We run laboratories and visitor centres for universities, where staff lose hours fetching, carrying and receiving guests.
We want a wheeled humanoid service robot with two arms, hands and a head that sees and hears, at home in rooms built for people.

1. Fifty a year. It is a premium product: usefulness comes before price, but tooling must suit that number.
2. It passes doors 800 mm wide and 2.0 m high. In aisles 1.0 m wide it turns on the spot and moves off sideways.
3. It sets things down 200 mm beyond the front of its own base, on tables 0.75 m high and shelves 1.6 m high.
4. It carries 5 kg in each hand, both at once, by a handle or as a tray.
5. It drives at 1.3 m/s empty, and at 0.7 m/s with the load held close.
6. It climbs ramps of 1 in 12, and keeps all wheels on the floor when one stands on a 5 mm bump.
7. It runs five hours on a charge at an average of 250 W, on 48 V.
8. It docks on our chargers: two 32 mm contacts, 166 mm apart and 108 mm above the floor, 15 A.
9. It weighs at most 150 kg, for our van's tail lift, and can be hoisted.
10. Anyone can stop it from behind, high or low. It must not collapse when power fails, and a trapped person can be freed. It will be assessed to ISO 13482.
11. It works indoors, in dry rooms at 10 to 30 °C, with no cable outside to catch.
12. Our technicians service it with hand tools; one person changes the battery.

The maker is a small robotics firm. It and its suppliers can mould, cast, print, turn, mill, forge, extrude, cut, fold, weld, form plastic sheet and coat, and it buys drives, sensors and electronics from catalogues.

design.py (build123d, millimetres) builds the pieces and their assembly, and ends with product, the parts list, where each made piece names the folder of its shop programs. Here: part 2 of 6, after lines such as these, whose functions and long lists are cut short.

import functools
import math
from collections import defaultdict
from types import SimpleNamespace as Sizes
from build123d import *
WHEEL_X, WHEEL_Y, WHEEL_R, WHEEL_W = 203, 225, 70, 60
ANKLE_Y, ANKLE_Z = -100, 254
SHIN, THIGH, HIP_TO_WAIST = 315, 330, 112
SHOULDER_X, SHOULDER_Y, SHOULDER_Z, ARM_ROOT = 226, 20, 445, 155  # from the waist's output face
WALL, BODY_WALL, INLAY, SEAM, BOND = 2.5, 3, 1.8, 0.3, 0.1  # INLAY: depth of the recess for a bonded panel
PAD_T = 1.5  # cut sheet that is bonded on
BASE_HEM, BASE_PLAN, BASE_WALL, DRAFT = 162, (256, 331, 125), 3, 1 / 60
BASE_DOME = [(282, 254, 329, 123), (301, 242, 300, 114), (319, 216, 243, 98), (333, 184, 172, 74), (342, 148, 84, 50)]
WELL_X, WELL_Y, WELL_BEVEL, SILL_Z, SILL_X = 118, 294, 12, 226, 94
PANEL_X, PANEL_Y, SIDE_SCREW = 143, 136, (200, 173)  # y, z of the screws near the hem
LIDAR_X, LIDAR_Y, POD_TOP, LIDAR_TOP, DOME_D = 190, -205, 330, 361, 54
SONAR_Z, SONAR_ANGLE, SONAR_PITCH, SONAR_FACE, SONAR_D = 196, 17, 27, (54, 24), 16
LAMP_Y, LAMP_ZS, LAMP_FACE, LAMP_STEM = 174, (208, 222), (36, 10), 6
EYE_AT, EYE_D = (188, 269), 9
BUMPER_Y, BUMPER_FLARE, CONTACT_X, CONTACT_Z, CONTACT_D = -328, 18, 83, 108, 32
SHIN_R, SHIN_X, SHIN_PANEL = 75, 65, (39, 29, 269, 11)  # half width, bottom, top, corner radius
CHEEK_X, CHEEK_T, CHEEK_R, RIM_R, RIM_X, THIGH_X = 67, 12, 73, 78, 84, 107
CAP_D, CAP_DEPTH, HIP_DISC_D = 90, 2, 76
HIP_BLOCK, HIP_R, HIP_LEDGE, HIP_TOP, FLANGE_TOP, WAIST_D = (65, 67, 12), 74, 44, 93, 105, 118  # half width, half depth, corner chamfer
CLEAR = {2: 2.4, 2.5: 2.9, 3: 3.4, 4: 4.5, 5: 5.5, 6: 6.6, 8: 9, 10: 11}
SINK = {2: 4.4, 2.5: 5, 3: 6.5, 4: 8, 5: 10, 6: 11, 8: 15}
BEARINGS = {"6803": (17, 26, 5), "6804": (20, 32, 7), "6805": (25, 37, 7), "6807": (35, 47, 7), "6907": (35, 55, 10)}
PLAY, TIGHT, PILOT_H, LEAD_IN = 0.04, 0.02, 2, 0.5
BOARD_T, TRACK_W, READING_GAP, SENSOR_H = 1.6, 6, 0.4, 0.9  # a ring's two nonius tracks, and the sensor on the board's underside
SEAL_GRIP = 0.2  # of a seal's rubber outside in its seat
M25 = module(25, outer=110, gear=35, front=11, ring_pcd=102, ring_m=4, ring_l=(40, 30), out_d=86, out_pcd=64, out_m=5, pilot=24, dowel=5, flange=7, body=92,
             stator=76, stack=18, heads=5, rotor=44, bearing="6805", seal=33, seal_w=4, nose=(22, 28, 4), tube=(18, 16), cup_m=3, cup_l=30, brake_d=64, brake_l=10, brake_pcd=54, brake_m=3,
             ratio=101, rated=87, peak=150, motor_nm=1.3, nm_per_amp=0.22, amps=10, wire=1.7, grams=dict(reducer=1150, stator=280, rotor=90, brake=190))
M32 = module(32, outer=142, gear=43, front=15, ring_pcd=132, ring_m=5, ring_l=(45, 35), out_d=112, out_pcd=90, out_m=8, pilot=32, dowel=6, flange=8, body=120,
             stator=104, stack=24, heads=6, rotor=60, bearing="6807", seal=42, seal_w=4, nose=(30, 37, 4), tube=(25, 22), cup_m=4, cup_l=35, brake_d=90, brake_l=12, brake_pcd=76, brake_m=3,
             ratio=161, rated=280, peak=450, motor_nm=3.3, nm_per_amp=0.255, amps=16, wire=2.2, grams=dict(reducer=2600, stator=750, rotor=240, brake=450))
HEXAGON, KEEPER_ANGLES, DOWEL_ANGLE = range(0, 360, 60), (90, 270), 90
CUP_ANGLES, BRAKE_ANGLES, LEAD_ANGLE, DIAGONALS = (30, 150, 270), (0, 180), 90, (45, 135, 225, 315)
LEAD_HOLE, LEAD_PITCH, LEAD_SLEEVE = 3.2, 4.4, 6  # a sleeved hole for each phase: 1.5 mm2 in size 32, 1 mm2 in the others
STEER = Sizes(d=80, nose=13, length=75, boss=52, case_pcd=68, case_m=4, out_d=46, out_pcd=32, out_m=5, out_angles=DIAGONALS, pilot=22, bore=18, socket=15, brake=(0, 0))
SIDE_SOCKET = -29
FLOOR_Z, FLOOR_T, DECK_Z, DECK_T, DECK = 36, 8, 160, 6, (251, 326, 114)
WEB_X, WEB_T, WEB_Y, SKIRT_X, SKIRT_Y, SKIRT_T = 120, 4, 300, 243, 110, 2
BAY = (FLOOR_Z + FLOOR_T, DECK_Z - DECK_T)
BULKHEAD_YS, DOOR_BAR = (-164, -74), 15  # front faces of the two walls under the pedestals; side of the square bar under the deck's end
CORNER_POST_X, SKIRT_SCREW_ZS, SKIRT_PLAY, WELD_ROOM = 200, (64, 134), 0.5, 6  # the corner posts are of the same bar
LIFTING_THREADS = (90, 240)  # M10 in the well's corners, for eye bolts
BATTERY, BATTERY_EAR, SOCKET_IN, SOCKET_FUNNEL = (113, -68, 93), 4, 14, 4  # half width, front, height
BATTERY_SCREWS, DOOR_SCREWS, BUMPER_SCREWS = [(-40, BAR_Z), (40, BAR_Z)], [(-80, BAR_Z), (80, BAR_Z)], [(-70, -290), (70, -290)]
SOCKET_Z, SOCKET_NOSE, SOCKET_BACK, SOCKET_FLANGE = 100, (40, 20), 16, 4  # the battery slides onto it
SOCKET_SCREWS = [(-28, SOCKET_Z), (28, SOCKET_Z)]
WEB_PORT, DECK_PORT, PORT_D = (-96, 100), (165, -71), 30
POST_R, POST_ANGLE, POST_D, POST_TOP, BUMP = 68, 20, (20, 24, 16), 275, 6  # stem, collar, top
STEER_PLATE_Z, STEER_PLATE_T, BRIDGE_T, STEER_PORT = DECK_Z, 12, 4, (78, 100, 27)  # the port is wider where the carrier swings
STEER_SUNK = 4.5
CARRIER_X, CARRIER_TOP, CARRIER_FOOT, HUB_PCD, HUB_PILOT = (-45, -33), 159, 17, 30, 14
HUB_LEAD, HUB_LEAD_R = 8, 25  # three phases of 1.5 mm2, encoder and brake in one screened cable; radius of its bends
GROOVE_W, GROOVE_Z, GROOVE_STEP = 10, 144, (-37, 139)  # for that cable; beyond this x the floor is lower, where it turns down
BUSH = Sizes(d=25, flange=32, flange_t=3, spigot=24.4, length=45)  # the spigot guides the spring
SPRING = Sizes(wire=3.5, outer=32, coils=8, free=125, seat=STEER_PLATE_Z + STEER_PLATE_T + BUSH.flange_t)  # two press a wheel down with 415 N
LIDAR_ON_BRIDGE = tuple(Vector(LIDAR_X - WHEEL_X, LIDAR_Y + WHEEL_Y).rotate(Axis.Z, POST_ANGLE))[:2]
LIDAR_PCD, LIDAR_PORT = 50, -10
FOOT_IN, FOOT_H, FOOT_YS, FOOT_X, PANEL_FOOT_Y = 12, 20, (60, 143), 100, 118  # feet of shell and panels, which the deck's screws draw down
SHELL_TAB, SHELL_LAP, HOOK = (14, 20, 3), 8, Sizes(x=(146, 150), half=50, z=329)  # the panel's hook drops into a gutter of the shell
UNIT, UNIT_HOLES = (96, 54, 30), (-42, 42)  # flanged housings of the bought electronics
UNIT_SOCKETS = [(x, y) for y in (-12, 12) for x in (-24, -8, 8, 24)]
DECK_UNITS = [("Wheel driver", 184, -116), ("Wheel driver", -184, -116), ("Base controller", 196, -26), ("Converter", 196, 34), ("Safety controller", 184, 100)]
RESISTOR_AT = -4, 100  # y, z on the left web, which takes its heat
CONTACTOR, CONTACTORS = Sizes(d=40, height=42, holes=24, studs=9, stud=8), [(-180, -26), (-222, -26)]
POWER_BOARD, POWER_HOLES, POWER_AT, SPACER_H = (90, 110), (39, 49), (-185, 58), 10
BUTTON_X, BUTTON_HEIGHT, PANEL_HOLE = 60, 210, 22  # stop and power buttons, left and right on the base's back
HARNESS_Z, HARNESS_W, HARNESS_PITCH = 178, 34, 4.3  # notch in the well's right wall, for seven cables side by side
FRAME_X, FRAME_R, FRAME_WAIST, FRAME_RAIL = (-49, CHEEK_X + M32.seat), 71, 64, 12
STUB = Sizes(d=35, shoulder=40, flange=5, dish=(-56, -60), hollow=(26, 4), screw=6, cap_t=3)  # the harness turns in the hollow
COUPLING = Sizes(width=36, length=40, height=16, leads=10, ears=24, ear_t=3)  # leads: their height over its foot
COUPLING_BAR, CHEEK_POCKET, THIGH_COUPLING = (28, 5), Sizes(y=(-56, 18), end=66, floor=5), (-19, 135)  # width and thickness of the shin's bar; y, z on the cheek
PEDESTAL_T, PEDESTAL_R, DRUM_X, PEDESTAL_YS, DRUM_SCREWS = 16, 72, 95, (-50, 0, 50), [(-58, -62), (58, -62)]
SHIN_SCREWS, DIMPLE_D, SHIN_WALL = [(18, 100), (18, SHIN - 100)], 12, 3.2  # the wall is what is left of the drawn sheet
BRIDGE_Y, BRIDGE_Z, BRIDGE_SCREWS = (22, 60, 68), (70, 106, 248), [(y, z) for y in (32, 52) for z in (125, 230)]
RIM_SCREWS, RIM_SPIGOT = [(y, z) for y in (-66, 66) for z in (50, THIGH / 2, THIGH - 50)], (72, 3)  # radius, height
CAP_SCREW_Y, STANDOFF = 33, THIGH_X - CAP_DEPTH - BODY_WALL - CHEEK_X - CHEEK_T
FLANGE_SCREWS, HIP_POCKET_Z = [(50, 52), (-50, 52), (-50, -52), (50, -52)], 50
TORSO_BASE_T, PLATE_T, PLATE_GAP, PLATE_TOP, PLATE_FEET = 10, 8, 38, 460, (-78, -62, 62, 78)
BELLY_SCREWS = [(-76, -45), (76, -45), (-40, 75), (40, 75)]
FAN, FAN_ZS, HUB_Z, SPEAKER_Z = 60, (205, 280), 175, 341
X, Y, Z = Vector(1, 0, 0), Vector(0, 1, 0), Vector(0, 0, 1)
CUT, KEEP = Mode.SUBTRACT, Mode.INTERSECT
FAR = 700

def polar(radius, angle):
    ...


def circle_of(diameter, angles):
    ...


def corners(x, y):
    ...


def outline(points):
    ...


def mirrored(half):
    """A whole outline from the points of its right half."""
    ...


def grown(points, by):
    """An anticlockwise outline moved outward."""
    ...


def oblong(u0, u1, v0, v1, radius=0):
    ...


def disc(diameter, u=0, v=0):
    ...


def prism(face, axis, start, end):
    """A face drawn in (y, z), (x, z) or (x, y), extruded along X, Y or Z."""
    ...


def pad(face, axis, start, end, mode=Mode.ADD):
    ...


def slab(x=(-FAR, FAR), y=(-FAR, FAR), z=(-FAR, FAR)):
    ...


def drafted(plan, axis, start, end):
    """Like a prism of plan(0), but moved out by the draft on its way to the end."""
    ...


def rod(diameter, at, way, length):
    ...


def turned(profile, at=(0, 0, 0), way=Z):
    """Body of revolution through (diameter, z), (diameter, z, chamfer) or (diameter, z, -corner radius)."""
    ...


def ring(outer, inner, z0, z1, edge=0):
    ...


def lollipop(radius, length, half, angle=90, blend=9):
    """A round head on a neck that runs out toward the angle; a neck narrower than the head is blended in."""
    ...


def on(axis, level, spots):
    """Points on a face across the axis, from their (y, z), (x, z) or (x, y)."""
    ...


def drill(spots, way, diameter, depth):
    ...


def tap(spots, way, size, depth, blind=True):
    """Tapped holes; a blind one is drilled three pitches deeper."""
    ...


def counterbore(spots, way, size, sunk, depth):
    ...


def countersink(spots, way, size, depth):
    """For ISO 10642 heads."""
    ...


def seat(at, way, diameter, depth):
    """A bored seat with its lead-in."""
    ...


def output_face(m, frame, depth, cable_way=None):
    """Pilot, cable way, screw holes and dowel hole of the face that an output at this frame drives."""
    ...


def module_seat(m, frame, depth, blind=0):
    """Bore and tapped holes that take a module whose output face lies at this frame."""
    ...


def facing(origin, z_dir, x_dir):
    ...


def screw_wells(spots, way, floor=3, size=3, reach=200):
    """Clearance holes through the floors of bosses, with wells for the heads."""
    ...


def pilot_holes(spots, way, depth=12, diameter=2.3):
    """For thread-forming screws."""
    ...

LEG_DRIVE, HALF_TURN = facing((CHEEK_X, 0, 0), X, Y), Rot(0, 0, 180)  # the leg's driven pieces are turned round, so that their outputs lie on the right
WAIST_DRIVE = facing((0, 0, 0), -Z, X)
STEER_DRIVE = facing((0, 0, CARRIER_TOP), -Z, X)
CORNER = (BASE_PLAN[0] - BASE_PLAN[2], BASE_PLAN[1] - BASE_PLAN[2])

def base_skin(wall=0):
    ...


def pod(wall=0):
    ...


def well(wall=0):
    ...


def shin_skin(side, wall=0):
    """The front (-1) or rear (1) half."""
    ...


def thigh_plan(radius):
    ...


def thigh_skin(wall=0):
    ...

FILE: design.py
def make_lead_sleeve():
    """Guards a motor's lead in the end cup."""
    with BuildPart() as sleeve:
        add(ring(LEAD_HOLE - PLAY, 2.6, -LEAD_SLEEVE, 0))
    return sleeve.part


def make_rotor_shaft(m):
    hub, journal, rotor, bore = m.hub, m.shaft + TIGHT / 2, m.shaft + 2.5 - PLAY, m.tube[0] + 1
    back, end, nose, tip = m.rear + PILOT_H, m.shaft_end, m.nose[0], m.cam[1] + m.nose[2] + 1  # the inner seal runs on the nose
    with BuildPart() as shaft:
        add(turned([(bore, tip), (nose, tip, 0.4), (nose, m.cam[1]), (hub, m.cam[1], 0.3), (hub, m.cam[0]), (journal, m.cam[0], 0.2), (journal, m.wall), (rotor, m.wall), (rotor, m.wall - 1),
                    (m.shaft + 6, m.wall - 1), (m.shaft + 6, m.wall - 2.5), (rotor, m.wall - 2.5), (rotor, back, 0.3), (journal, back), (journal, m.floor - 1, 0.2),
                    (hub, m.floor - 1), (hub, end, 0.4), (bore, end)]))
    return shaft.part


def make_cable_tube(m):
    """Turns with the output, and brings its angle back to the board."""
    with BuildPart() as tube:
        add(ring(*m.tube, m.tube_end, -2))
        add(ring(m.tube[0], m.tube_seat, m.tube_end, m.tube_step), mode=CUT)  # seat and shoulder of the magnet ring
    return tube.part


def make_stator(m):
    with BuildPart() as stator:
        add(ring(m.stator - PLAY, m.rotor + 1, *m.iron, 0.3))
        add(ring(*m.coil_d, *m.coils, 1))  # the potted winding
    return stator.part


def make_rotor(m):
    with BuildPart() as rotor:
        add(ring(m.rotor, m.shaft + 2.5, *m.iron, 0.3))
        pad(disc(m.shaft + 6.5), Z, m.wall - 2.5, m.wall, CUT)  # its magnets reach over the shaft's collar
    return rotor.part


def lip_seal(shaft, bore, width, back, way):
    """Its back lies at this level, and its lip looks the way of the grease."""
    with BuildPart() as seal:
        add(turned([(shaft + 2, 0), (bore + SEAL_GRIP, 0, 0.3), (bore + SEAL_GRIP, width, 0.3), (bore - 2, width), (bore - 2, 1), (shaft + 2.6, 1), (shaft + 2, width - 0.4),
                    (shaft, width - 0.4), (shaft, width - 1.2)], (0, 0, back), way))
    return seal.part


def make_shaft_seal(m):
    return lip_seal(m.shaft, m.seal, m.seal_w, m.lip, Z)


def make_inner_seal(m):
    """Keeps the grease out of the hollow shaft."""
    return lip_seal(*m.nose, m.cam[1] + 0.5 + m.nose[2], -Z)


def make_tube_bush(m):
    """Bonded into the board, it steadies the cable tube's end by the hub of its magnet ring."""
    with BuildPart() as bush:
        add(ring(m.tube_bush - PLAY, m.tube[0] + 0.1, m.tube_end, m.board + 0.4, 0.2))
    return bush.part


def make_wave_spring(m):
    with BuildPart() as spring:
        add(ring(m.race - 0.4, m.seal - 0.6, m.floor + 1.5, m.floor + 2.3))
    return spring.part


def make_brake(m):
    disc_z, hub = m.floor - m.brake_l / 2, m.shaft + 5
    with BuildPart() as brake:
        add(turned([(hub + 1, m.floor), (m.brake_d, m.floor, 0.4), (m.brake_d, m.brake_end, 0.4), (hub + 1, m.brake_end), (hub + 1, disc_z - 1),
                    (m.brake_pcd - 6, disc_z - 1), (m.brake_pcd - 6, disc_z + 1), (hub + 1, disc_z + 1)]))
        counterbore(on(Z, m.brake_end, circle_of(m.brake_pcd, BRAKE_ANGLES)), Z, m.brake_m, m.brake_l - 6, m.brake_l)
    return brake.part


def make_brake_disc(m):
    disc_z = m.floor - m.brake_l / 2
    with BuildPart() as part:
        add(ring(m.shaft + 5, m.shaft - 1, m.brake_end, m.floor - 1, 0.2))
        add(ring(m.brake_pcd - 7, m.shaft, disc_z - 0.8, disc_z + 0.8))
    return part.part


def make_rotor_magnet(m):
    hub, top, inner = m.hub + PLAY, m.brake_end, m.tube[0] + 2 * TRACK_W + 4
    with BuildPart() as magnet:
        add(turned([(hub, top), (m.shaft + 4, top), (m.shaft + 4, top - 1), (inner + 2 * TRACK_W, top - 1), (inner + 2 * TRACK_W, m.tracks), (inner, m.tracks),
                    (inner, m.shaft_end), (hub, m.shaft_end)]))
    return magnet.part


def make_output_magnet(m):
    """Its hub goes over the tube's end as far as the shoulder, which sets it square and clear of the rotor while the glue cures."""
    bore, rim = m.tube_seat + PLAY / 2, m.tube[0] + 2 * TRACK_W + 3
    with BuildPart() as magnet:
        add(turned([(bore, m.tube_step, 0.1), (rim, m.tube_step), (rim, m.tracks), (m.tube[0], m.tracks), (m.tube[0], m.tube_end, 0.2), (bore, m.tube_end)]))
    return magnet.part


def make_driver_board(m):
    """Its parts face +z, away from the motor, and its plugs lie flat; underneath, a sensor faces each magnet ring."""
    with BuildPart() as board:
        add(ring(m.body - 1, m.tube_bush, 0, BOARD_T))
        drill(on(Z, 0, circle_of(m.cup_pcd, [-a for a in CUP_ANGLES])), Z, m.cup_m + 0.2, BOARD_T)
        drill(on(Z, 0, [polar(m.lead_r, -LEAD_ANGLE)]), Z, round(3 * m.wire), BOARD_T)  # motor and brake leads
        if m is not M32:
            drill(on(Z, 0, mirrored([(m.stator / 2 - 4, 1.3)])), Z, 3, BOARD_T)  # pegs of the Micro-Fit 3.0 headers
    return board.part


def make_actuator_case(a):
    back = -a.length - a.brake[1]
    with BuildPart() as case:
        add(turned([(a.out_d + 0.1, PILOT_H - a.nose), (a.boss - PLAY, PILOT_H - a.nose, 0.4), (a.boss - PLAY, -a.nose), (a.d - PLAY, -a.nose, 0.5), (a.d - PLAY, -a.length, 0.5),
                    (a.bore, -a.length), (a.bore, -a.nose - 12.1), (a.out_d + 0.1, -a.nose - 12.1)]))
        drill(on(Z, -a.nose, circle_of(a.case_pcd, DIAGONALS)), -Z, a.case_m, 3 * a.case_m)
        drill(on(Z, -a.length, circle_of(a.case_pcd, DIAGONALS)), Z, a.case_m, 3 * a.case_m)
        if a.brake[1]:
            add(turned([(0, -a.length), (a.brake[0], -a.length), (a.brake[0], back, 1), (0, back)]))
        pad(oblong(-4.5, 4.5, a.socket - 2.5, a.socket + 2.5), Z, back, back + 5, CUT)  # keyed sockets, behind and at the side
        pad(oblong(-4.5, 4.5, SIDE_SOCKET - 2.5, SIDE_SOCKET + 2.5), X, -a.d / 2, 4 - a.d / 2, CUT)
    return case.part


def make_actuator_output(a):
    with BuildPart() as output:
        add(turned([(a.bore, PILOT_H), (a.pilot - PLAY, PILOT_H, 0.4), (a.pilot - PLAY, 0), (a.out_d, 0, 0.4), (a.out_d, -a.nose - 12), (a.bore, -a.nose - 12)]))
        drill(on(Z, 0, circle_of(a.out_pcd, a.out_angles)), -Z, a.out_m, 3 * a.out_m)
    return output.part


# ================================================================ chassis
def post_turn(x, y):
    """The guide posts of the wheel at (x, y) stand on a line turned this far, so that they clear the shell's corner."""
    return POST_ANGLE * math.copysign(1, x * y)


def posts(x, y):
    return [(x + u, y + v) for u, v in circle_of(2 * POST_R, (90 + post_turn(x, y), 270 + post_turn(x, y)))]


PEDESTAL_SCREWS = [(side * (CHEEK_X + PEDESTAL_T / 2), ANKLE_Y + y) for side in (-1, 1) for y in PEDESTAL_YS]
UNIT_SCREWS = [(x + u, y) for _, x, y in DECK_UNITS for u in UNIT_HOLES]
CONTACTOR_SCREWS = [(x, y + way * CONTACTOR.holes) for x, y in CONTACTORS for way in (-1, 1)]
RESISTOR_SCREWS = [(RESISTOR_AT[0] + u, RESISTOR_AT[1]) for u in UNIT_HOLES]
SHELL_FEET = [facing((sx * x, sy * y, DECK_Z), Z, (sx * u, sy * v, 0)) for sx, sy in corners(1, 1)
              for x, y, u, v in ((WELL_X + FOOT_IN, FOOT_YS[0], -1, 0), (BASE_PLAN[0] - FOOT_IN, FOOT_YS[1], 1, 0), (FOOT_X, BASE_PLAN[1] - FOOT_IN, 0, 1))]  # x toward the wall
PANEL_FEET = [Pos(BASE_PLAN[0] - FOOT_IN, side * PANEL_FOOT_Y, DECK_Z) for side in (-1, 1)]
POWER_SCREWS = [(POWER_AT[0] + u, POWER_AT[1] + v) for u, v in corners(*POWER_HOLES)]


def make_floor():
    with BuildPart() as floor:
        pad(outline(mirrored([(WEB_X, -WEB_Y, 2), (WEB_X, -SKIRT_Y, 4), (SKIRT_X, -SKIRT_Y, 6), (SKIRT_X, SKIRT_Y, 6), (WEB_X, SKIRT_Y, 4), (WEB_X, WEB_Y, 2)])), Z, 0, FLOOR_T)
        drill(on(Z, 0, PEDESTAL_SCREWS), Z, 16, FLOOR_T)  # for the driver
        drill(on(Z, 0, corners(WELL_X + FOOT_IN, FOOT_YS[0])), Z, 12, FLOOR_T)
        drill(on(Z, 0, BUMPER_SCREWS), Z, CLEAR[4], FLOOR_T)
    return floor.part


def make_web():
    with BuildPart() as web:
        pad(oblong(-WEB_Y, WEB_Y, *BAY), X, 0, WEB_T)
        drill(on(X, 0, [WEB_PORT]), X, PORT_D, WEB_T)
        drill(on(X, 0, [(way * WHEEL_Y + y, WHEEL_R + z) for way in (1, -1) for y, z in circle_of(HUB_PCD, DIAGONALS)]), X, 12, WEB_T)  # for the driver
        tap(on(X, 0, RESISTOR_SCREWS), X, 4, WEB_T, blind=False)
    return web.part


def bulkhead(socket):
    # Takes the ankle's moment from the deck into webs and floor
    width, height = (size + 1 for size in SOCKET_NOSE) if socket else (128, 72)  # a hand reaches socket and grommets through the front one
    with BuildPart() as wall:
        pad(oblong(WEB_T - WEB_X, WEB_X - WEB_T, *BAY), Y, 0, WEB_T)
        pad(oblong(-width / 2, width / 2, SOCKET_Z - height / 2, SOCKET_Z + height / 2, height / 8), Y, 0, WEB_T, CUT)
        if socket:
            tap(on(Y, 0, SOCKET_SCREWS), Y, 4, WEB_T, blind=False)
    return wall.part


def make_front_bulkhead():
    return bulkhead(False)


def make_rear_bulkhead():
    return bulkhead(True)


def make_door_bar():
    # Battery and door are screwed to it from behind
    with BuildPart() as bar:
        pad(oblong(WEB_Y - DOOR_BAR, WEB_Y, BAY[1] - DOOR_BAR, BAY[1]), X, WEB_T - WEB_X, WEB_X - WEB_T)
        tap(on(Y, WEB_Y, BATTERY_SCREWS), -Y, 6, DOOR_BAR, blind=False)
        tap(on(Y, WEB_Y, DOOR_SCREWS), -Y, 4, DOOR_BAR, blind=False)
    return bar.part


def make_grommet(sheet):
    bore, barb, lip = PORT_D - 6, PORT_D + 2, PORT_D + 4
    with BuildPart() as grommet:
        add(turned([(bore, -2, 0.8), (PORT_D - 1, -2), (barb, -0.5), (barb, 0), (PORT_D, 0), (PORT_D, sheet), (lip, sheet), (lip, sheet + 2, 1), (bore, sheet + 2, 0.8)]))
    return grommet.part


def make_corner_post():
    # Stands between floor and deck, and takes the skirt's screws
    half = DOOR_BAR / 2
    with BuildPart() as post:
        pad(oblong(-half, half, -half, half), Z, *BAY)
        tap(on(Y, half, [(0, z) for z in SKIRT_SCREW_ZS]), -Y, 4, DOOR_BAR, blind=False)
    return post.part


def make_side_skirt():
    """Comes off sideways, so that a hand reaches the harness between the grommets."""
    start = WEB_X + WELD_ROOM
    with BuildPart() as skirt:
        pad(outline([(start, -SKIRT_Y), (SKIRT_X, -SKIRT_Y, 2 * SKIRT_T), (SKIRT_X, SKIRT_Y, 2 * SKIRT_T), (start, SKIRT_Y)]), Z, BAY[0] + SKIRT_PLAY, BAY[1] - SKIRT_PLAY)
        pad(oblong(0, SKIRT_X - SKIRT_T, SKIRT_T - SKIRT_Y, SKIRT_Y - SKIRT_T, SKIRT_T), Z, *BAY, CUT)
        drill(on(Y, -SKIRT_Y, [(CORNER_POST_X, z) for z in SKIRT_SCREW_ZS]), Y, CLEAR[5], 2 * SKIRT_Y)
    return skirt.part


def make_shell_tab():
    # Stands on the deck's edge behind a screw of the shell
    width, height, thickness = SHELL_TAB
    with BuildPart() as tab:
        pad(outline(mirrored([(width / 2, 0), (width / 2, height, 4)])), Z, 0, thickness)
        tap([Vector(0, SIDE_SCREW[1] - DECK_Z, 0)], Z, 3, thickness, blind=False)
    return tab.part


def make_deck():
    x, y, radius = DECK
    with BuildPart() as deck:
        pad(oblong(-x, x, -y, y, radius), Z, 0, DECK_T)
        drill(on(Z, 0, corners(WHEEL_X, WHEEL_Y)), Z, STEER_PORT[0], DECK_T)
        add([rod(STEER_PORT[1], p, Z, DECK_T) & slab(x=(-WHEEL_X - STEER_PORT[2], WHEEL_X + STEER_PORT[2])) for p in on(Z, 0, corners(WHEEL_X, WHEEL_Y))], mode=CUT)
        drill(on(Z, 0, [p for wheel in corners(WHEEL_X, WHEEL_Y) for p in posts(*wheel)]), Z, CLEAR[10], DECK_T)
        drill(on(Z, 0, PEDESTAL_SCREWS), Z, CLEAR[8], DECK_T)
        drill(on(Z, 0, [(side * DECK_PORT[0], DECK_PORT[1]) for side in (1, -1)]), Z, PORT_D, DECK_T)
        drill(on(Z, 0, [tuple(foot.position)[:2] for foot in SHELL_FEET + PANEL_FEET + [Rot(0, 0, 180) * f for f in PANEL_FEET]]), Z, CLEAR[4], DECK_T)
        tap(on(Z, 0, UNIT_SCREWS + CONTACTOR_SCREWS), Z, 4, DECK_T, blind=False)
        tap(on(Z, 0, corners(*LIFTING_THREADS)), Z, 10, DECK_T, blind=False)
        tap(on(Z, 0, POWER_SCREWS), Z, 3, DECK_T, blind=False)
    return deck.part


def bumper(docks):
    """Closes an end of the battery bay; the front one holds the charging contacts."""
    front, low, high = BUMPER_Y, BAY[0], BAY[1] - SEAM
    plan = [(-WEB_X - 3, front, 12), (WEB_X + 3, front, 12), (WEB_X + 3, -WEB_Y - SEAM), (-WEB_X - 3, -WEB_Y - SEAM)]
    side = [(front - 1, 66), (front + 17, FLOOR_Z + 4), (0, FLOOR_Z + 4), (0, high), (front - 1, high)]
    recess = lambda by: Solid.make_loft([oblong(-r - CONTACT_X, r + CONTACT_X, CONTACT_Z - r, CONTACT_Z + r, r).outer_wire().moved(Plane.XZ.offset(-y).location)
                                         for r, y in ((28 + by, front - 1), (21 + by, front + 6 + by))])
    room = prism(outline(grown(plan, -BODY_WALL)), Z, low, high).fuse(slab((-WEB_X, WEB_X), (-WEB_Y - 8, -WEB_Y))) & prism(outline(grown(side, -BODY_WALL)), X, -FAR, FAR)
    with BuildPart() as cover:
        add(prism(outline(plan), Z, FLOOR_Z, high) & prism(outline(side), X, -FAR, FAR))
        reach = WEB_X + 3 + BUMPER_FLARE
        flare = [(WEB_X - 6, high - BUMPER_FLARE - 3), (WEB_X + 2.9, high - BUMPER_FLARE - 3), (WEB_X + 2.9, high - 2, BUMPER_FLARE), (reach, high - 2), (reach, high)]
        pad(outline(mirrored(flare)), Y, front + 3, -WEB_Y - SEAM)
        add(room - recess(BODY_WALL) if docks else room, mode=CUT)
        if docks:
            add(recess(0), mode=CUT)
            drill(on(Y, front, [(-CONTACT_X, CONTACT_Z), (CONTACT_X, CONTACT_Z)]), Y, 20 + 2 * BOND, 12)
            for x, y in BUMPER_SCREWS:  # lugs on the floor
                pad(oblong(x - 6, x + 6, -WEB_Y - 9, y + 6, 2), Z, low, low + 18)
            pilot_holes(on(Z, low, BUMPER_SCREWS), Z, 15, 3.3)
        else:
            add([rod(13, p, -Y, -WEB_Y - front - 1) for p in on(Y, -WEB_Y, DOOR_SCREWS)])
            screw_wells(on(Y, -WEB_Y, DOOR_SCREWS), -Y, 4, 4)
            pad(oblong(-58, 58, -WEB_Y - 12, 0, 3), Z, high - BODY_WALL - 1, FAR, CUT)  # the battery's ear
    return cover.part


def make_bumper():
    return bumper(True)


def make_battery_door():
    return bumper(False)


def make_charging_contact():
    with BuildPart() as contact:
        add(turned([(0, -12), (20, -12), (20, 0), (CONTACT_D, 0), (CONTACT_D, 2, 0.8), (8, 2), (8, 1.2), (0, 1.2)]))
    return contact.part


def socket_nose(by=0):
    return oblong(-SOCKET_NOSE[0] / 2 - by, SOCKET_NOSE[0] / 2 + by, SOCKET_Z - SOCKET_NOSE[1] / 2 - by, SOCKET_Z + SOCKET_NOSE[1] / 2 + by, 3 + by)


def make_battery():
    # Its lower edges clear the bay's welds, and a funnel finds the socket
    (half, front, height), back = BATTERY, WEB_Y + BATTERY_EAR
    mouth = [socket_nose(0.5 + by).outer_wire().moved(Plane.XZ.offset(-y).location) for by, y in ((SOCKET_FUNNEL, front), (0, front + SOCKET_FUNNEL), (0, front + SOCKET_IN))]
    with BuildPart() as battery:
        pad(oblong(-half, half, front, back, 8), Z, BAY[0], BAY[0] + height)
        chamfer(battery.faces().sort_by(Axis.Z)[0].edges(), WELD_ROOM)
        pad(oblong(-55, 55, BAY[0] + height, BAY[1] - 1), Y, WEB_Y, back)
        pad(oblong(-50, 50, 96, 112, 6), Y, back, back + 14)  # grip
        add(Solid.make_loft(mouth, ruled=True), mode=CUT)
        drill(on(Y, WEB_Y, BATTERY_SCREWS), Y, CLEAR[6], BATTERY_EAR)
    return battery.part


def make_battery_socket():
    face = BULKHEAD_YS[1]
    with BuildPart() as socket:
        pad(socket_nose(), Y, face - SOCKET_BACK, BATTERY[1] + SOCKET_IN)
        pad(oblong(-34, 34, SOCKET_Z - 14, SOCKET_Z + 14, 4), Y, face - SOCKET_FLANGE, face)
        drill(on(Y, face, SOCKET_SCREWS), -Y, CLEAR[4], SOCKET_FLANGE)
    return socket.part


def make_unit():
    # Flanged housing of a bought driver, converter, controller or resistor
    length, width, height = UNIT
    with BuildPart() as unit:
        pad(oblong(-length / 2, length / 2, -width / 2, width / 2, 4), Z, 0, 3)
        pad(oblong(12 - length / 2, length / 2 - 12, -width / 2, width / 2, 3), Z, 3, height)
        for x, y in UNIT_SOCKETS:  # keyed
            pad(oblong(x - 5, x + 5, y - 4, y + 4), Z, height - 6, height, CUT)
        drill(on(Z, 0, [(x, 0) for x in UNIT_HOLES]), Z, CLEAR[4], 3)
    return unit.part


def make_contactor():
    c = CONTACTOR
    with BuildPart() as contactor:
        pad(oblong(-8, 8, -c.holes - 5, c.holes + 5, 7.9), Z, 0, 3)
        add(turned([(0, 0), (c.d, 0), (c.d, c.height, -2), (0, c.height)]))
        add([rod(5, p, Z, c.stud) for p in on(Z, c.height, [(0, -c.studs), (0, c.studs)])])
        drill(on(Z, 0, [(0, -c.holes), (0, c.holes)]), Z, CLEAR[4], 3)
    return contactor.part


def make_power_board():
    with BuildPart() as board:
        pad(oblong(-POWER_BOARD[0] / 2, POWER_BOARD[0] / 2, -POWER_BOARD[1] / 2, POWER_BOARD[1] / 2, 3), Z, 0, BOARD_T)
        drill(on(Z, 0, corners(*POWER_HOLES)), Z, 3.2, BOARD_T)
    return board.part


def make_spacer(size, height):
    with BuildPart() as spacer:
        add(ring(2 * size, size + 0.2, 0, height))
    return spacer.part


def make_stop_button():
    # For a 22 mm panel hole (IEC 60947-5-1)
    with BuildPart() as button:
        add(turned([(0, -22), (PANEL_HOLE, -22), (PANEL_HOLE, 0), (29, 0), (29, 6), (18, 6), (18, 12), (38, 12), (38, 22, -6), (0, 22)]))
    return button.part


def make_flush_button():
    # For a 22 mm panel hole
    with BuildPart() as button:
        add(turned([(0, -22), (PANEL_HOLE, -22), (PANEL_HOLE, 0), (25, 0), (25, 2, 1), (17, 2), (17, 1.4), (0, 1.4)]))
    return button.part


def make_key_selector():
    # For a 22 mm panel hole
    with BuildPart() as selector:
        add(turned([(0, -22), (PANEL_HOLE, -22), (PANEL_HOLE, 0), (29, 0), (29, 5, 1), (15, 5), (15, 7, 0.5), (0, 7)]))
        pad(oblong(-1, 1, -4, 4), Z, -4, 7, CUT)  # keyway
    return selector.part


def make_panel_nut():
    with BuildPart() as nut:
        pad(outline(circle_of(31, HEXAGON)), Z, 0, 5)
        drill([Vector()], Z, PANEL_HOLE, 5)
    return nut.part


# ================================================================ wheel units
def make_tyre():
    half, rows = WHEEL_W / 2, 22
    with BuildPart() as tyre:
        add(turned([(104, 2 - half), (2 * WHEEL_R - 6, -half, -9), (2 * WHEEL_R, -6, -40), (2 * WHEEL_R, 6, -40), (2 * WHEEL_R - 6, half, -9), (104, half - 2)]))
        grooves = [prism(outline([(y, way * z) for y, z in [(0, 3), (3.2, 3), (13, 20), (14, 31), (10.4, 31), (9.6, 21)]]), X, WHEEL_R - 4.2, WHEEL_R + 1)
                   .moved(Rot(0, 0, (k + (way > 0) / 2) * 360 / rows) * Pos(0, -7, 0)) for k in range(rows) for way in (1, -1)]
        add(grooves, mode=CUT)
    return tyre.part


def make_hub_rotor():
    half = WHEEL_W / 2 - 2
    with BuildPart() as rotor:
        add(turned([(44.1, -half), (104, -half), (104, half), (96, half + 2), (46, half + 3), (44, half + 1), (38, half + 1), (36, half + 3.5), (0, half + 3.5), (0, 15.1), (44.1, 15.1)]))
    return rotor.part


def make_hub_stator():
    face = CARRIER_X[1]
    with BuildPart() as stator:
        add(turned([(HUB_LEAD + 1, face - PILOT_H), (HUB_PILOT - PLAY, face - PILOT_H, 0.4), (HUB_PILOT - PLAY, face), (44, face), (44, 15), (0, 15), (0, face + 8), (HUB_LEAD + 1, face + 8)]))
        drill(on(Z, face, circle_of(HUB_PCD, DIAGONALS)), Z, 5, 14)
    return stator.part


def make_wheel_carrier():
    half, foot = 19, CARRIER_TOP - CARRIER_FOOT
    with BuildPart() as carrier:
        pad(lollipop(24, CARRIER_TOP - WHEEL_R, half).moved(Pos(0, WHEEL_R)), X, *CARRIER_X)
        pad(oblong(CARRIER_X[0], 22, -half, half), Z, foot, CARRIER_TOP)
        seat((CARRIER_X[1], 0, WHEEL_R), -X, HUB_PILOT, CARRIER_X[1] - CARRIER_X[0])
        drill(on(X, CARRIER_X[0], [(y, WHEEL_R + z) for y, z in circle_of(HUB_PCD, DIAGONALS)]), X, CLEAR[5], CARRIER_X[1] - CARRIER_X[0])
        output_face(STEER, STEER_DRIVE, CARRIER_FOOT)
        countersink(on(Z, foot, circle_of(STEER.out_pcd, STEER.out_angles)), Z, STEER.out_m, CARRIER_FOOT)
        pad(oblong(-FAR, 0, -GROOVE_W / 2, GROOVE_W / 2), Z, GROOVE_Z, CARRIER_TOP, CUT)  # way for the motor's cable
        pad(oblong(-FAR, GROOVE_STEP[0], -GROOVE_W / 2, GROOVE_W / 2, GROOVE_W / 2), Z, GROOVE_STEP[1], CARRIER_TOP, CUT)
    return carrier.part


def make_steering_plate():
    spots = on(Z, STEER_PLATE_T, [(0, POST_R), (0, -POST_R)])
    with BuildPart() as plate:
        pad(outline([(47, 0, 40), (0, POST_R + 42, 16.5), (-47, 0, 40), (0, -POST_R - 42, 16.5)]), Z, 0, STEER_PLATE_T)
        seat((0, 0, STEER_PLATE_T), -Z, STEER.boss, STEER_PLATE_T)
        for p in spots:
            seat(p, -Z, BUSH.d, STEER_PLATE_T)
        counterbore(on(Z, 0, circle_of(STEER.case_pcd, DIAGONALS)), Z, STEER.case_m, STEER_SUNK, STEER_PLATE_T)  # the carrier swings close under the heads
    return plate.part


def make_guide_bush():
    fit, top = BUSH.d + 2.5 * TIGHT, STEER_PLATE_T + BUSH.flange_t
    with BuildPart() as bush:
        add(turned([(POST_D[0], 0, 0.3), (fit, 0, LEAD_IN), (fit, STEER_PLATE_T), (BUSH.flange, STEER_PLATE_T), (BUSH.flange, top, 0.3), (BUSH.spigot, top),
                    (BUSH.spigot, BUSH.length, LEAD_IN), (POST_D[0], BUSH.length, 0.3)]))
    return bush.part


def make_guide_post():
    # Its collar ends the wheel's travel; an M10 screw holds its foot shut up to 85 Nm
    shoulder, top, stem, (_, collar, neck) = BUSH.length + BUMP, POST_TOP - DECK_Z, POST_D[0] - 2 * PLAY, POST_D
    with BuildPart() as post:
        add(turned([(0, 0), (stem, 0, LEAD_IN), (stem, shoulder), (collar, shoulder, 0.3), (collar, shoulder + 8, 2), (neck, shoulder + 8), (neck, top, LEAD_IN), (0, top)]))
        tap([Vector()], Z, 10, 23)
        tap([Vector(0, 0, top)], -Z, 6, 12)
    return post.part


def make_wheel_spring():
    with BuildPart() as spring:
        add(ring(SPRING.outer, SPRING.outer - 2 * SPRING.wire, 0, POST_TOP - SPRING.seat))
    return spring.part


def make_post_bridge():
    # Ties the posts, seats their springs and carries a lidar
    u, v = LIDAR_ON_BRIDGE
    with BuildPart() as bridge:
        pad(outline([(16, -POST_R - 16, 15), (16, POST_R + 16, 15), (-13, POST_R + 16, 15), (u - 32, v + 26, 14), (u - 32, v - 26, 14), (-13, -POST_R - 16, 15)]), Z, 0, BRIDGE_T)
        drill(on(Z, 0, [(0, POST_R), (0, -POST_R)]), Z, CLEAR[6], BRIDGE_T)
        drill(on(Z, 0, [(u + x, v + y) for x, y in circle_of(LIDAR_PCD, DIAGONALS)]), Z, CLEAR[4], BRIDGE_T)
        drill([Vector(u + LIDAR_PORT, v, 0)], Z, 14, BRIDGE_T)
    return bridge.part


def make_lidar():
    top = LIDAR_TOP - POST_TOP - BRIDGE_T
    with BuildPart() as lidar:
        add(turned([(0, 0), (66, 0, 1), (66, 42, 2), (DOME_D, 42), (DOME_D, top, -DOME_D / 2 + 1), (0, top)]))
        drill(on(Z, 0, circle_of(LIDAR_PCD, DIAGONALS)), Z, 4, 10)
    return lidar.part


# ================================================================ base shell
def wall_frame(centre, angle, radius, z):
    """On the base's outside, z outward and square to it; radius: from the centre to the hem."""
    way = Vector(*polar(1, angle))
    return facing(Vector(*centre, z) + way * (radius - DRAFT * (z - BASE_HEM)), way + Z * DRAFT, Z.cross(way))

SONARS = {side: wall_frame((side * CORNER[0], -CORNER[1]), side * SONAR_ANGLE - 90, BASE_PLAN[2], SONAR_Z) for side in (-1, 1)}
CAPSULES = [frame * Pos(way * SONAR_PITCH / 2, 0) for frame in SONARS.values() for way in (-1, 1)]
LAMPS = [wall_frame((0, sy * LAMP_Y), 90 - 90 * sx, BASE_PLAN[0], z) for sx, sy in corners(1, 1) for z in LAMP_ZS]
BUTTONS = {name: wall_frame((side * BUTTON_X, 0), 90, BASE_PLAN[1], BUTTON_HEIGHT) for name, side in (("Stop button", 1), ("Power button", -1))}
# Frame on the wall's outside, diameter
SHELL_HOLES = [*((frame, SONAR_D + 2 * BOND) for frame in CAPSULES), *((frame, LAMP_STEM + 2 * BOND) for frame in LAMPS),
               *((frame, PANEL_HOLE + 0.5) for frame in BUTTONS.values())]


def stadium(size, by=0):
    return oblong(-size[0] / 2 - by, size[0] / 2 + by, -size[1] / 2 - by, size[1] / 2 + by, size[1] / 2 + by)


@functools.cache
def panel_opening(by=0):
    return drafted(lambda more: oblong(PANEL_X - by - more + 3, 400, -PANEL_Y - by - more + 1, PANEL_Y + by + more - 1), Z, BASE_HEM - 12, 400)


@functools.cache
def foot(frame):
    """A boss on a rib, grown into the wall that lies toward +x."""
    wall = FOOT_IN - BASE_WALL / 2
    return (prism(outline([(-5, 0), (wall - 3, 0), (wall, 3), (wall, FOOT_H + 12), (-5, FOOT_H)]), Y, -6, 6) - rod(3.3, (0, 0, 0), Z, 16)).moved(frame)


def both_ends(solid):
    return [solid, solid.rotate(Axis.Z, 180)]


@functools.cache
def base_body(wall=0):
    return base_skin(wall).fuse(*both_ends(pod(wall))).cut(*well(wall))


def seam_ribs():
    """Back the laps between the shell's quarters; at the ends they tie the well to the outer wall, over an opening for the cables."""
    span, inside = (-BASE_WALL, SHELL_LAP + BASE_WALL), base_body(BASE_WALL / 2) & slab(z=(BASE_HEM, FAR))
    ends = [(inside & slab(span, (0, way * FAR))) - slab(y=(way * (WELL_Y + 9), way * (BASE_PLAN[1] - 11)), z=(0, top)) for way, top in ((-1, SILL_Z - 14), (1, BASE_DOME[0][0]))]
    return [*ends, *(inside & slab((way * WELL_X, way * (WELL_X + 9)), span) for way in (-1, 1))]


@functools.cache
def base_shell():
    (inner, outer), top = HOOK.x, BASE_DOME[-1][0]
    gutter = outline([(inner - 9, HOOK.z - 3), (outer + 4, HOOK.z - 3), (outer + 4, HOOK.z + 6), (outer + SEAM, HOOK.z + 6), (outer + SEAM, HOOK.z), (inner - SEAM, HOOK.z),
                      (inner - SEAM, HOOK.z + 8), (PANEL_X - 2, HOOK.z + 8), (PANEL_X - 2, top - 1), (inner - 9, top - 1)])
    notch = outline(mirrored([(HARNESS_W / 2 + 2, BASE_HEM - 2), (HARNESS_W / 2, HARNESS_Z + 10, 8)])).moved(Pos(ANKLE_Y, 0))
    with BuildPart() as shell:
        add(base_body() - base_body(BASE_WALL))
        for opening in (panel_opening(), rod(DOME_D + 2, (LIDAR_X, LIDAR_Y, 315), Z, 30), rod(EYE_D, (*EYE_AT, 270), Z, 60)):
            add(both_ends(opening), mode=CUT)
        pad(notch, X, -WELL_X - 2 * BASE_WALL, 1 - WELL_X, CUT)  # open below, so that the shell lifts off the harness
        add([*both_ends(prism(gutter, Y, -HOOK.half, HOOK.half)), *map(foot, SHELL_FEET), *seam_ribs()])
        for x, y in corners(DECK[0], SIDE_SCREW[0]):
            spot, way = [Vector(x, y, SIDE_SCREW[1])], X * math.copysign(1, x)
            add(rod(12, spot[0], way, 3))
            screw_wells(spot, way, 2.5, reach=10)
        add([rod(diameter, (0, 0, -8), Z, 9).moved(frame) for frame, diameter in SHELL_HOLES], mode=CUT)
    return shell.part


def shell_quarter(sx, sy):
    # Four quarters fit the printer; their laps are bonded, filled and painted over
    core, within = base_body(BASE_WALL / 2), lambda x, y: slab((x, sx * FAR), (y, sy * FAR))
    with BuildPart() as quarter:
        add((base_shell() & within(0, 0)) - core)
        add((base_shell() & within(SHELL_LAP, SHELL_LAP)) & core)  # the wall's inner half is parted beside the outer one
    return quarter.part


def make_base_shell_front_left():
    return shell_quarter(1, -1)


def make_base_shell_front_right():
    return shell_quarter(-1, -1)


def make_base_shell_rear_left():
    return shell_quarter(1, 1)


def make_base_shell_rear_right():
    return shell_quarter(-1, 1)


def grip(by=0):
    return drafted(lambda more: oblong(164 - by - more, 200 + by + more, -56 - by - more, 56 + by + more, 4 + by + more), Z, 306 - by, 360)


def make_side_panel():
    with BuildPart() as panel:
        add((base_skin() & panel_opening(-2 * SEAM)) - grip())
        add(base_skin(BASE_WALL) - grip(BASE_WALL), mode=CUT)
        pad(oblong(*HOOK.x, -HOOK.half, HOOK.half), Z, HOOK.z + SEAM, BASE_DOME[-1][0] - 1.5)  # takes a pull on the grip
        add([foot(frame) for frame in PANEL_FEET])
    return panel.part


def make_sonar_bezel():
    """It lies on the round of the corner."""
    radius = BASE_PLAN[2] - DRAFT * (SONAR_Z - BASE_HEM)
    with BuildPart() as bezel:
        pad(stadium(SONAR_FACE), Z, -5, 5)
        pad(disc(2 * (radius + 1.8), 0, -radius) - disc(2 * (radius + 1.5 * BOND), 0, -radius), Y, -20, 20, KEEP)
        drill(on(Z, 5, [(-SONAR_PITCH / 2, 0), (SONAR_PITCH / 2, 0)]), -Z, SONAR_D + 2 * BOND, 10)
    return bezel.part


def make_sonar():
    with BuildPart() as sonar:
        add(turned([(0, -14), (SONAR_D, -14), (SONAR_D, -1, 0.5), (0, -1)]))
    return sonar.part


def make_lamp():
    with BuildPart() as lamp:
        pad(oblong(-LAMP_FACE[0] / 2, LAMP_FACE[0] / 2, -LAMP_FACE[1] / 2, LAMP_FACE[1] / 2, 1), Z, BOND, 1.6)
        pad(disc(LAMP_STEM), Z, -7, 1)
    return lamp.part


# ================================================================ leg
def idler_seat(z, depth):
    _, outside, width = BEARINGS["6907"]
    seat((CHEEK_X, 0, z), X, outside - TIGHT, width)
    drill([Vector(CHEEK_X, 0, z)], X, outside - 5, depth)


def pedestal(driven):
    foot, back = DECK_Z - ANKLE_Z, CHEEK_X + PEDESTAL_T
    with BuildPart() as plate:
        pad(lollipop(PEDESTAL_R, -foot, PEDESTAL_R, -90), X, CHEEK_X, back)
        if driven:
            output_face(M32, LEG_DRIVE, PEDESTAL_T)
        else:
            idler_seat(0, PEDESTAL_T)
        tap(on(Z, foot, [(CHEEK_X + PEDESTAL_T / 2, y) for y in PEDESTAL_YS]), Z, 8, 17)
        tap(on(X, back, DRUM_SCREWS), -X, 4, PEDESTAL_T, blind=False)
    return plate.part


def make_drive_pedestal():
    return pedestal(True)


def make_idler_pedestal():
    return pedestal(False)


def make_ankle_cap():
    foot, back = ANKLE_Z - DECK_Z - SEAM, CHEEK_X + PEDESTAL_T
    with BuildPart() as cap:
        pad(lollipop(PEDESTAL_R, foot, PEDESTAL_R, -90), X, back, DRUM_X)
        chamfer([e for e in cap.faces().sort_by(Axis.X)[-1].edges() if e.center().Z > 1 - foot], 1.5)
        pad(lollipop(PEDESTAL_R - WALL, foot - WALL, PEDESTAL_R - WALL, -90), X, back, DRUM_X - WALL, CUT)
        add([rod(12, p, X, DRUM_X - back - 1) for p in on(X, back, DRUM_SCREWS)])
        screw_wells(on(X, back, DRUM_SCREWS), X, 6, 4)
        half, top = HARNESS_W / 2, 30 - foot
        pad(outline(mirrored([(half + WALL, -foot), (half + WALL, top + WALL, 4 + WALL)])), X, DRUM_X - 1, WELL_X - 2)  # hood over the leads, almost to the shell
        pad(oblong(-half, half, -FAR, top, 4), X, back, FAR, CUT)  # for the harness
    return cap.part


def hub_seat(z):
    seat((FRAME_X[0], 0, z), X, M32.body, 1)
    tap(on(X, FRAME_X[0], [(u, z + v) for u, v in circle_of(M32.ring_pcd, HEXAGON)]), X, M32.ring_m, 12)


BAR_X = FRAME_X[1] - COUPLING_BAR[1]


def coupling_screws(y, z):
    return [(y + way * COUPLING.ears, z) for way in (-1, 1)]


def make_harness_coupling():
    # Plug and socket, latched; each grips its seven leads
    c = COUPLING
    with BuildPart() as coupling:
        pad(oblong(-c.width / 2, c.width / 2, -c.length / 2, c.length / 2, 2), Z, 0, c.height)
        pad(stadium((2 * c.ears + 10, 10)), Z, 0, c.ear_t)
        pad(oblong(-5, 5, -8, 8, 1), Z, c.height, c.height + 2)  # latch
        drill(on(Z, 0, coupling_screws(0, 0)), Z, CLEAR[4], c.ear_t)
        for way in (-1, 1):
            pad(stadium((7 * HARNESS_PITCH + 1, 5)).moved(Pos(0, c.leads)), Y, *sorted((way * c.length / 2, way * (c.length / 2 - 6))), CUT)
    return coupling.part


def make_shin_frame():
    # Holds the ankle and knee modules
    half, window = lollipop(FRAME_R, SHIN / 2, FRAME_WAIST, blend=20), FRAME_WAIST - FRAME_RAIL
    with BuildPart() as frame:
        for end in (half, half.rotate(Axis.Z, 180).moved(Pos(0, SHIN))):
            pad(end, X, *FRAME_X)
        pad(oblong(-window, window, 74, SHIN - 74, 14), X, FRAME_X[0], BAR_X, CUT)
        for low, high in ((74, (SHIN - COUPLING_BAR[0]) / 2), ((SHIN + COUPLING_BAR[0]) / 2, SHIN - 74)):  # a bar stays between them, for the harness's coupling
            pad(oblong(-window, window, low, high, 14), X, *FRAME_X, CUT)
        tap(on(X, BAR_X, coupling_screws(0, SHIN / 2)), X, 4, COUPLING_BAR[1], blind=False)
        for z in (0, SHIN):
            module_seat(M32, Pos(0, 0, z) * LEG_DRIVE, FRAME_X[1] - FRAME_X[0], 12)
            hub_seat(z)
        pad(oblong(-HARNESS_W / 2, HARNESS_W / 2, 0, SHIN), X, FRAME_X[0], FRAME_X[0] + 18, CUT)  # harness
        for side in (-1, 1):
            tap(on(Y, side * FRAME_WAIST, [(-x, z) for x, z in SHIN_SCREWS]), Y * -side, 4, FRAME_RAIL, blind=False)
    return frame.part


def make_idler_hub():
    # Closes a leg module's bore and carries the idler bearing on its stub
    inner, outer = (FRAME_X[0] - x for x in STUB.dish)
    shoulder, (hollow, depth) = FRAME_X[0] + CHEEK_X, STUB.hollow
    end = shoulder + BEARINGS["6907"][2] - 0.3
    with BuildPart() as hub:
        add(turned([(0, inner + depth), (hollow, inner + depth), (hollow, inner, 2), (M32.body - 10, inner), (M32.body - 10, -PILOT_H, LEAD_IN), (M32.spigot, -PILOT_H, LEAD_IN), (M32.spigot, 0),
                    (2 * FRAME_R, 0), (2 * FRAME_R, STUB.flange, LEAD_IN), (M32.body, STUB.flange), (M32.body, outer, 1), (STUB.shoulder, outer), (STUB.shoulder, shoulder),
                    (STUB.d - TIGHT, shoulder), (STUB.d - TIGHT, end, 1), (0, end)]))
        drill(on(Z, 0, circle_of(M32.ring_pcd, HEXAGON)), Z, CLEAR[M32.ring_m], STUB.flange)
        tap([Vector(0, 0, end)], -Z, STUB.screw, 10)
    return hub.part


def make_bearing_cap():
    # Clamps an idler bearing's inner ring on its stub
    with BuildPart() as cap:
        add(ring(STUB.shoulder, CLEAR[STUB.screw], 0, STUB.cap_t))
    return cap.part


def shin_form(side, wall=0):
    """The outside of a formed cover, or the room in it. Its dimples reach down to the frame; those in front lie under the panel."""
    floor, level = DIMPLE_D + 0.8 * wall, SHIN_WALL - wall
    dimples = [turned([(0, level), (floor, level, -1 - wall), (floor + 24, level + 12), (0, level + 12)], p, Y * side) for p in on(Y, side * FRAME_WAIST, SHIN_SCREWS)]
    recess = Solid.make_loft([shin_panel(2 * SEAM + by * wall).outer_wire().moved(Plane.XZ.offset(SHIN_R - depth).location) for by, depth in ((-0.3, INLAY + wall), (1.2, wall - 0.5))])
    return shin_skin(side, wall).cut(*dimples, *[recess] * (side < 0))


SHIN_OPENINGS = {-1: M32.out_d + 2, 1: STUB.shoulder + 2}  # by flank


def shin_cover(side):
    with BuildPart() as cover:
        add(shin_form(side) - shin_form(side, SHIN_WALL))
        for way, diameter in SHIN_OPENINGS.items():
            drill(on(X, 0, [(0, 0), (0, SHIN)]), X * way, diameter, SHIN_X + 1)
        drill(on(Y, side * (FRAME_WAIST - 1), SHIN_SCREWS), Y * side, CLEAR[4], SHIN_WALL + 2)
    return cover.part


def shin_panel(by=0):
    half, bottom, top, radius = SHIN_PANEL
    return oblong(-half - by, half + by, bottom - by, top + by, radius + by)


def make_shin_panel():
    with BuildPart() as panel:
        pad(shin_panel(), Z, 0, PAD_T)
    return panel.part


def make_shin_cover_front():
    return shin_cover(-1)


def make_shin_cover_rear():
    return shin_cover(1)


CAP_SCREWS = [(y, z) for y in (-CAP_SCREW_Y, CAP_SCREW_Y) for z in (0, THIGH)]


def cheek(driven):
    back, pocket = CHEEK_X + CHEEK_T, CHEEK_POCKET
    with BuildPart() as plate:
        pad(thigh_plan(CHEEK_R), X, CHEEK_X, back)
        pad(oblong(*pocket.y, pocket.end, THIGH - pocket.end, 14), X, CHEEK_X + pocket.floor, back, CUT)
        for z in (0, THIGH):
            if driven:
                output_face(M32, Pos(0, 0, z) * LEG_DRIVE, CHEEK_T)
            else:
                idler_seat(z, CHEEK_T)
        drill(on(X, CHEEK_X, BRIDGE_SCREWS), X, CLEAR[6], CHEEK_T)
        counterbore(on(X, CHEEK_X, RIM_SCREWS), X, 3, 3, CHEEK_T)
        tap(on(X, CHEEK_X, CAP_SCREWS), X, 3, CHEEK_T, blind=False)
        if driven:
            tap(on(X, CHEEK_X, coupling_screws(*THIGH_COUPLING)), X, 4, pocket.floor, blind=False)
            mirror(about=Plane.YZ, mode=Mode.REPLACE)
    return plate.part


def make_drive_cheek():
    return cheek(True)


def make_idler_cheek():
    return cheek(False)


def make_thigh_bridge():
    with BuildPart() as bridge:
        pad(oblong(-CHEEK_X, CHEEK_X, BRIDGE_Z[0], BRIDGE_Z[2]), Y, *BRIDGE_Y[1:])
        for side in (-1, 1):
            pad(oblong(*sorted((side * CHEEK_X, side * (CHEEK_X - 10))), *BRIDGE_Z[1:]), Y, *BRIDGE_Y[:2])
            tap(on(X, side * CHEEK_X, BRIDGE_SCREWS), X * -side, 6, 10, blind=False)
    return bridge.part


def make_thigh_rim():
    """Frames the cheek; its spigot locates the cover."""
    back, (spigot, height) = CHEEK_X + CHEEK_T, RIM_SPIGOT
    with BuildPart() as rim:
        pad(thigh_plan(RIM_R), X, CHEEK_X, RIM_X)
        pad(thigh_plan(spigot), X, RIM_X, RIM_X + height)
        pad(thigh_plan(CHEEK_R + 0.8), X, CHEEK_X, back, CUT)
        pad(thigh_plan(CHEEK_R - 13), X, back, RIM_X + height, CUT)
        pilot_holes(on(X, back, RIM_SCREWS), X, RIM_X + height - back)
    return rim.part


def thigh_form(wall=0):
    """The outside of the formed cover, with the recesses of the hip and knee caps, or the room in it."""
    diameter = CAP_D + 2 * (SEAM + wall)
    return thigh_skin(wall).cut(*[turned([(0, -wall), (diameter, -wall, -1.3 * wall), (diameter, 5), (0, 5)], p, X) for p in on(X, THIGH_X - CAP_DEPTH, [(0, 0), (0, THIGH)])])


def make_thigh_cover():
    with BuildPart() as cover:
        add(thigh_form() - thigh_form(BODY_WALL))
        countersink(on(X, THIGH_X - CAP_DEPTH, CAP_SCREWS), -X, 3, BODY_WALL + 1)  # under the caps
    return cover.part


def make_standoff():
    with BuildPart() as standoff:
        pad(outline(circle_of(6.35, HEXAGON)), Z, 0, STANDOFF)
        add(rod(3, (0, 0, 0), -Z, 6))
        drill([Vector(0, 0, STANDOFF)], -Z, 3, 8)
    return standoff.part


def make_knee_cap():
    with BuildPart() as cap:
        add(turned([(0, 0), (CAP_D, 0), (CAP_D, CAP_DEPTH + 0.5, 0.8), (0, CAP_DEPTH + 0.5)]))
    return cap.part


def make_hip_ring():
    with BuildPart() as cap:
        add(ring(CAP_D, HIP_DISC_D + 2 * SEAM, 0, CAP_DEPTH + 1, 0.8))
    return cap.part


def make_hip_disc():
    with BuildPart() as cap:
        add(turned([(0, 0), (HIP_DISC_D, 0), (HIP_DISC_D, CAP_DEPTH + 0.5, 0.5), (0, CAP_DEPTH + 0.5)]))
    return cap.part


def hip_plan():
    x, y, corner = HIP_BLOCK
    return outline(mirrored([(x - corner, -y), (x, corner - y), (x, y - corner), (x - corner, y)]))


def make_hip_block():
    half, depth, _ = HIP_BLOCK
    with BuildPart() as block:
        pad(lollipop(HIP_R, HIP_TOP, depth, blend=12), X, -half, half)
        add(slab(z=(HIP_LEDGE, FAR)) - prism(hip_plan(), Z, 0, FAR), mode=CUT)
        drill([Vector(FRAME_X[1], 0, 0)], X, M32.outer + 1, half)
        drill([Vector(FRAME_X[0], 0, 0)], -X, M32.outer + 1, half)
        module_seat(M32, LEG_DRIVE, FRAME_X[1] - FRAME_X[0], 12)
        hub_seat(0)
        pad(oblong(FRAME_X[0] + 3, 10, -26, 26, 11), Z, HIP_POCKET_Z, HIP_TOP, CUT)  # harness
        tap(on(Z, HIP_TOP, FLANGE_SCREWS), -Z, 6, 15)
    return block.part


def make_waist_flange():
    """Lid of the hip block; its rim guards the waist's reducer."""
    with BuildPart() as flange:
        pad(hip_plan(), Z, HIP_TOP, FLANGE_TOP)
        pad(disc(WAIST_D), Z, FLANGE_TOP, HIP_TO_WAIST + 12)
        pad(disc(M25.outer + 2), Z, HIP_TO_WAIST, HIP_TO_WAIST + 12, CUT)
        output_face(M25, Pos(0, 0, HIP_TO_WAIST) * WAIST_DRIVE, HIP_TO_WAIST - HIP_TOP)
        drill(on(Z, HIP_TOP, circle_of(M25.out_pcd, M25.out_angles)), Z, SINK[M25.out_m], 7)
        counterbore(on(Z, FLANGE_TOP, FLANGE_SCREWS), -Z, 6, 6, FLANGE_TOP - HIP_TOP)
    return flange.part


# ================================================================ torso
TORSO_FLOOR = -M25.seat + TORSO_BASE_T
FRONT_Y, BACK_Y = SHOULDER_Y - PLATE_GAP - PLATE_T, SHOULDER_Y + PLATE_GAP + PLATE_T  # outer faces of the two plates
PLATE_YS = (FRONT_Y + PLATE_T / 2, BACK_Y - PLATE_T / 2)
FAN_SCREWS = [(u, z + u) for z in FAN_ZS for u in (-25, 25)]
SPEAKER_SCREWS = [(x, SPEAKER_Z) for x in (-30, 30)]


def make_torso_base():
    with BuildPart() as plate:
        pad(oblong(-88, 88, -64, 82, 24), Z, -M25.seat, TORSO_FLOOR)
        module_seat(M25, WAIST_DRIVE, TORSO_BASE_T)
        drill(on(Z, TORSO_FLOOR, [(x, y) for x in PLATE_FEET for y in PLATE_YS]), -Z, CLEAR[4], TORSO_BASE_T)
        drill(on(Z, TORSO_FLOOR, FLANGE_SCREWS), -Z, 12, TORSO_BASE_T)  # for the driver
        drill(on(Z, TORSO_FLOOR, BELLY_SCREWS), -Z, CLEAR[3], TORSO_BASE_T)
    return plate.part
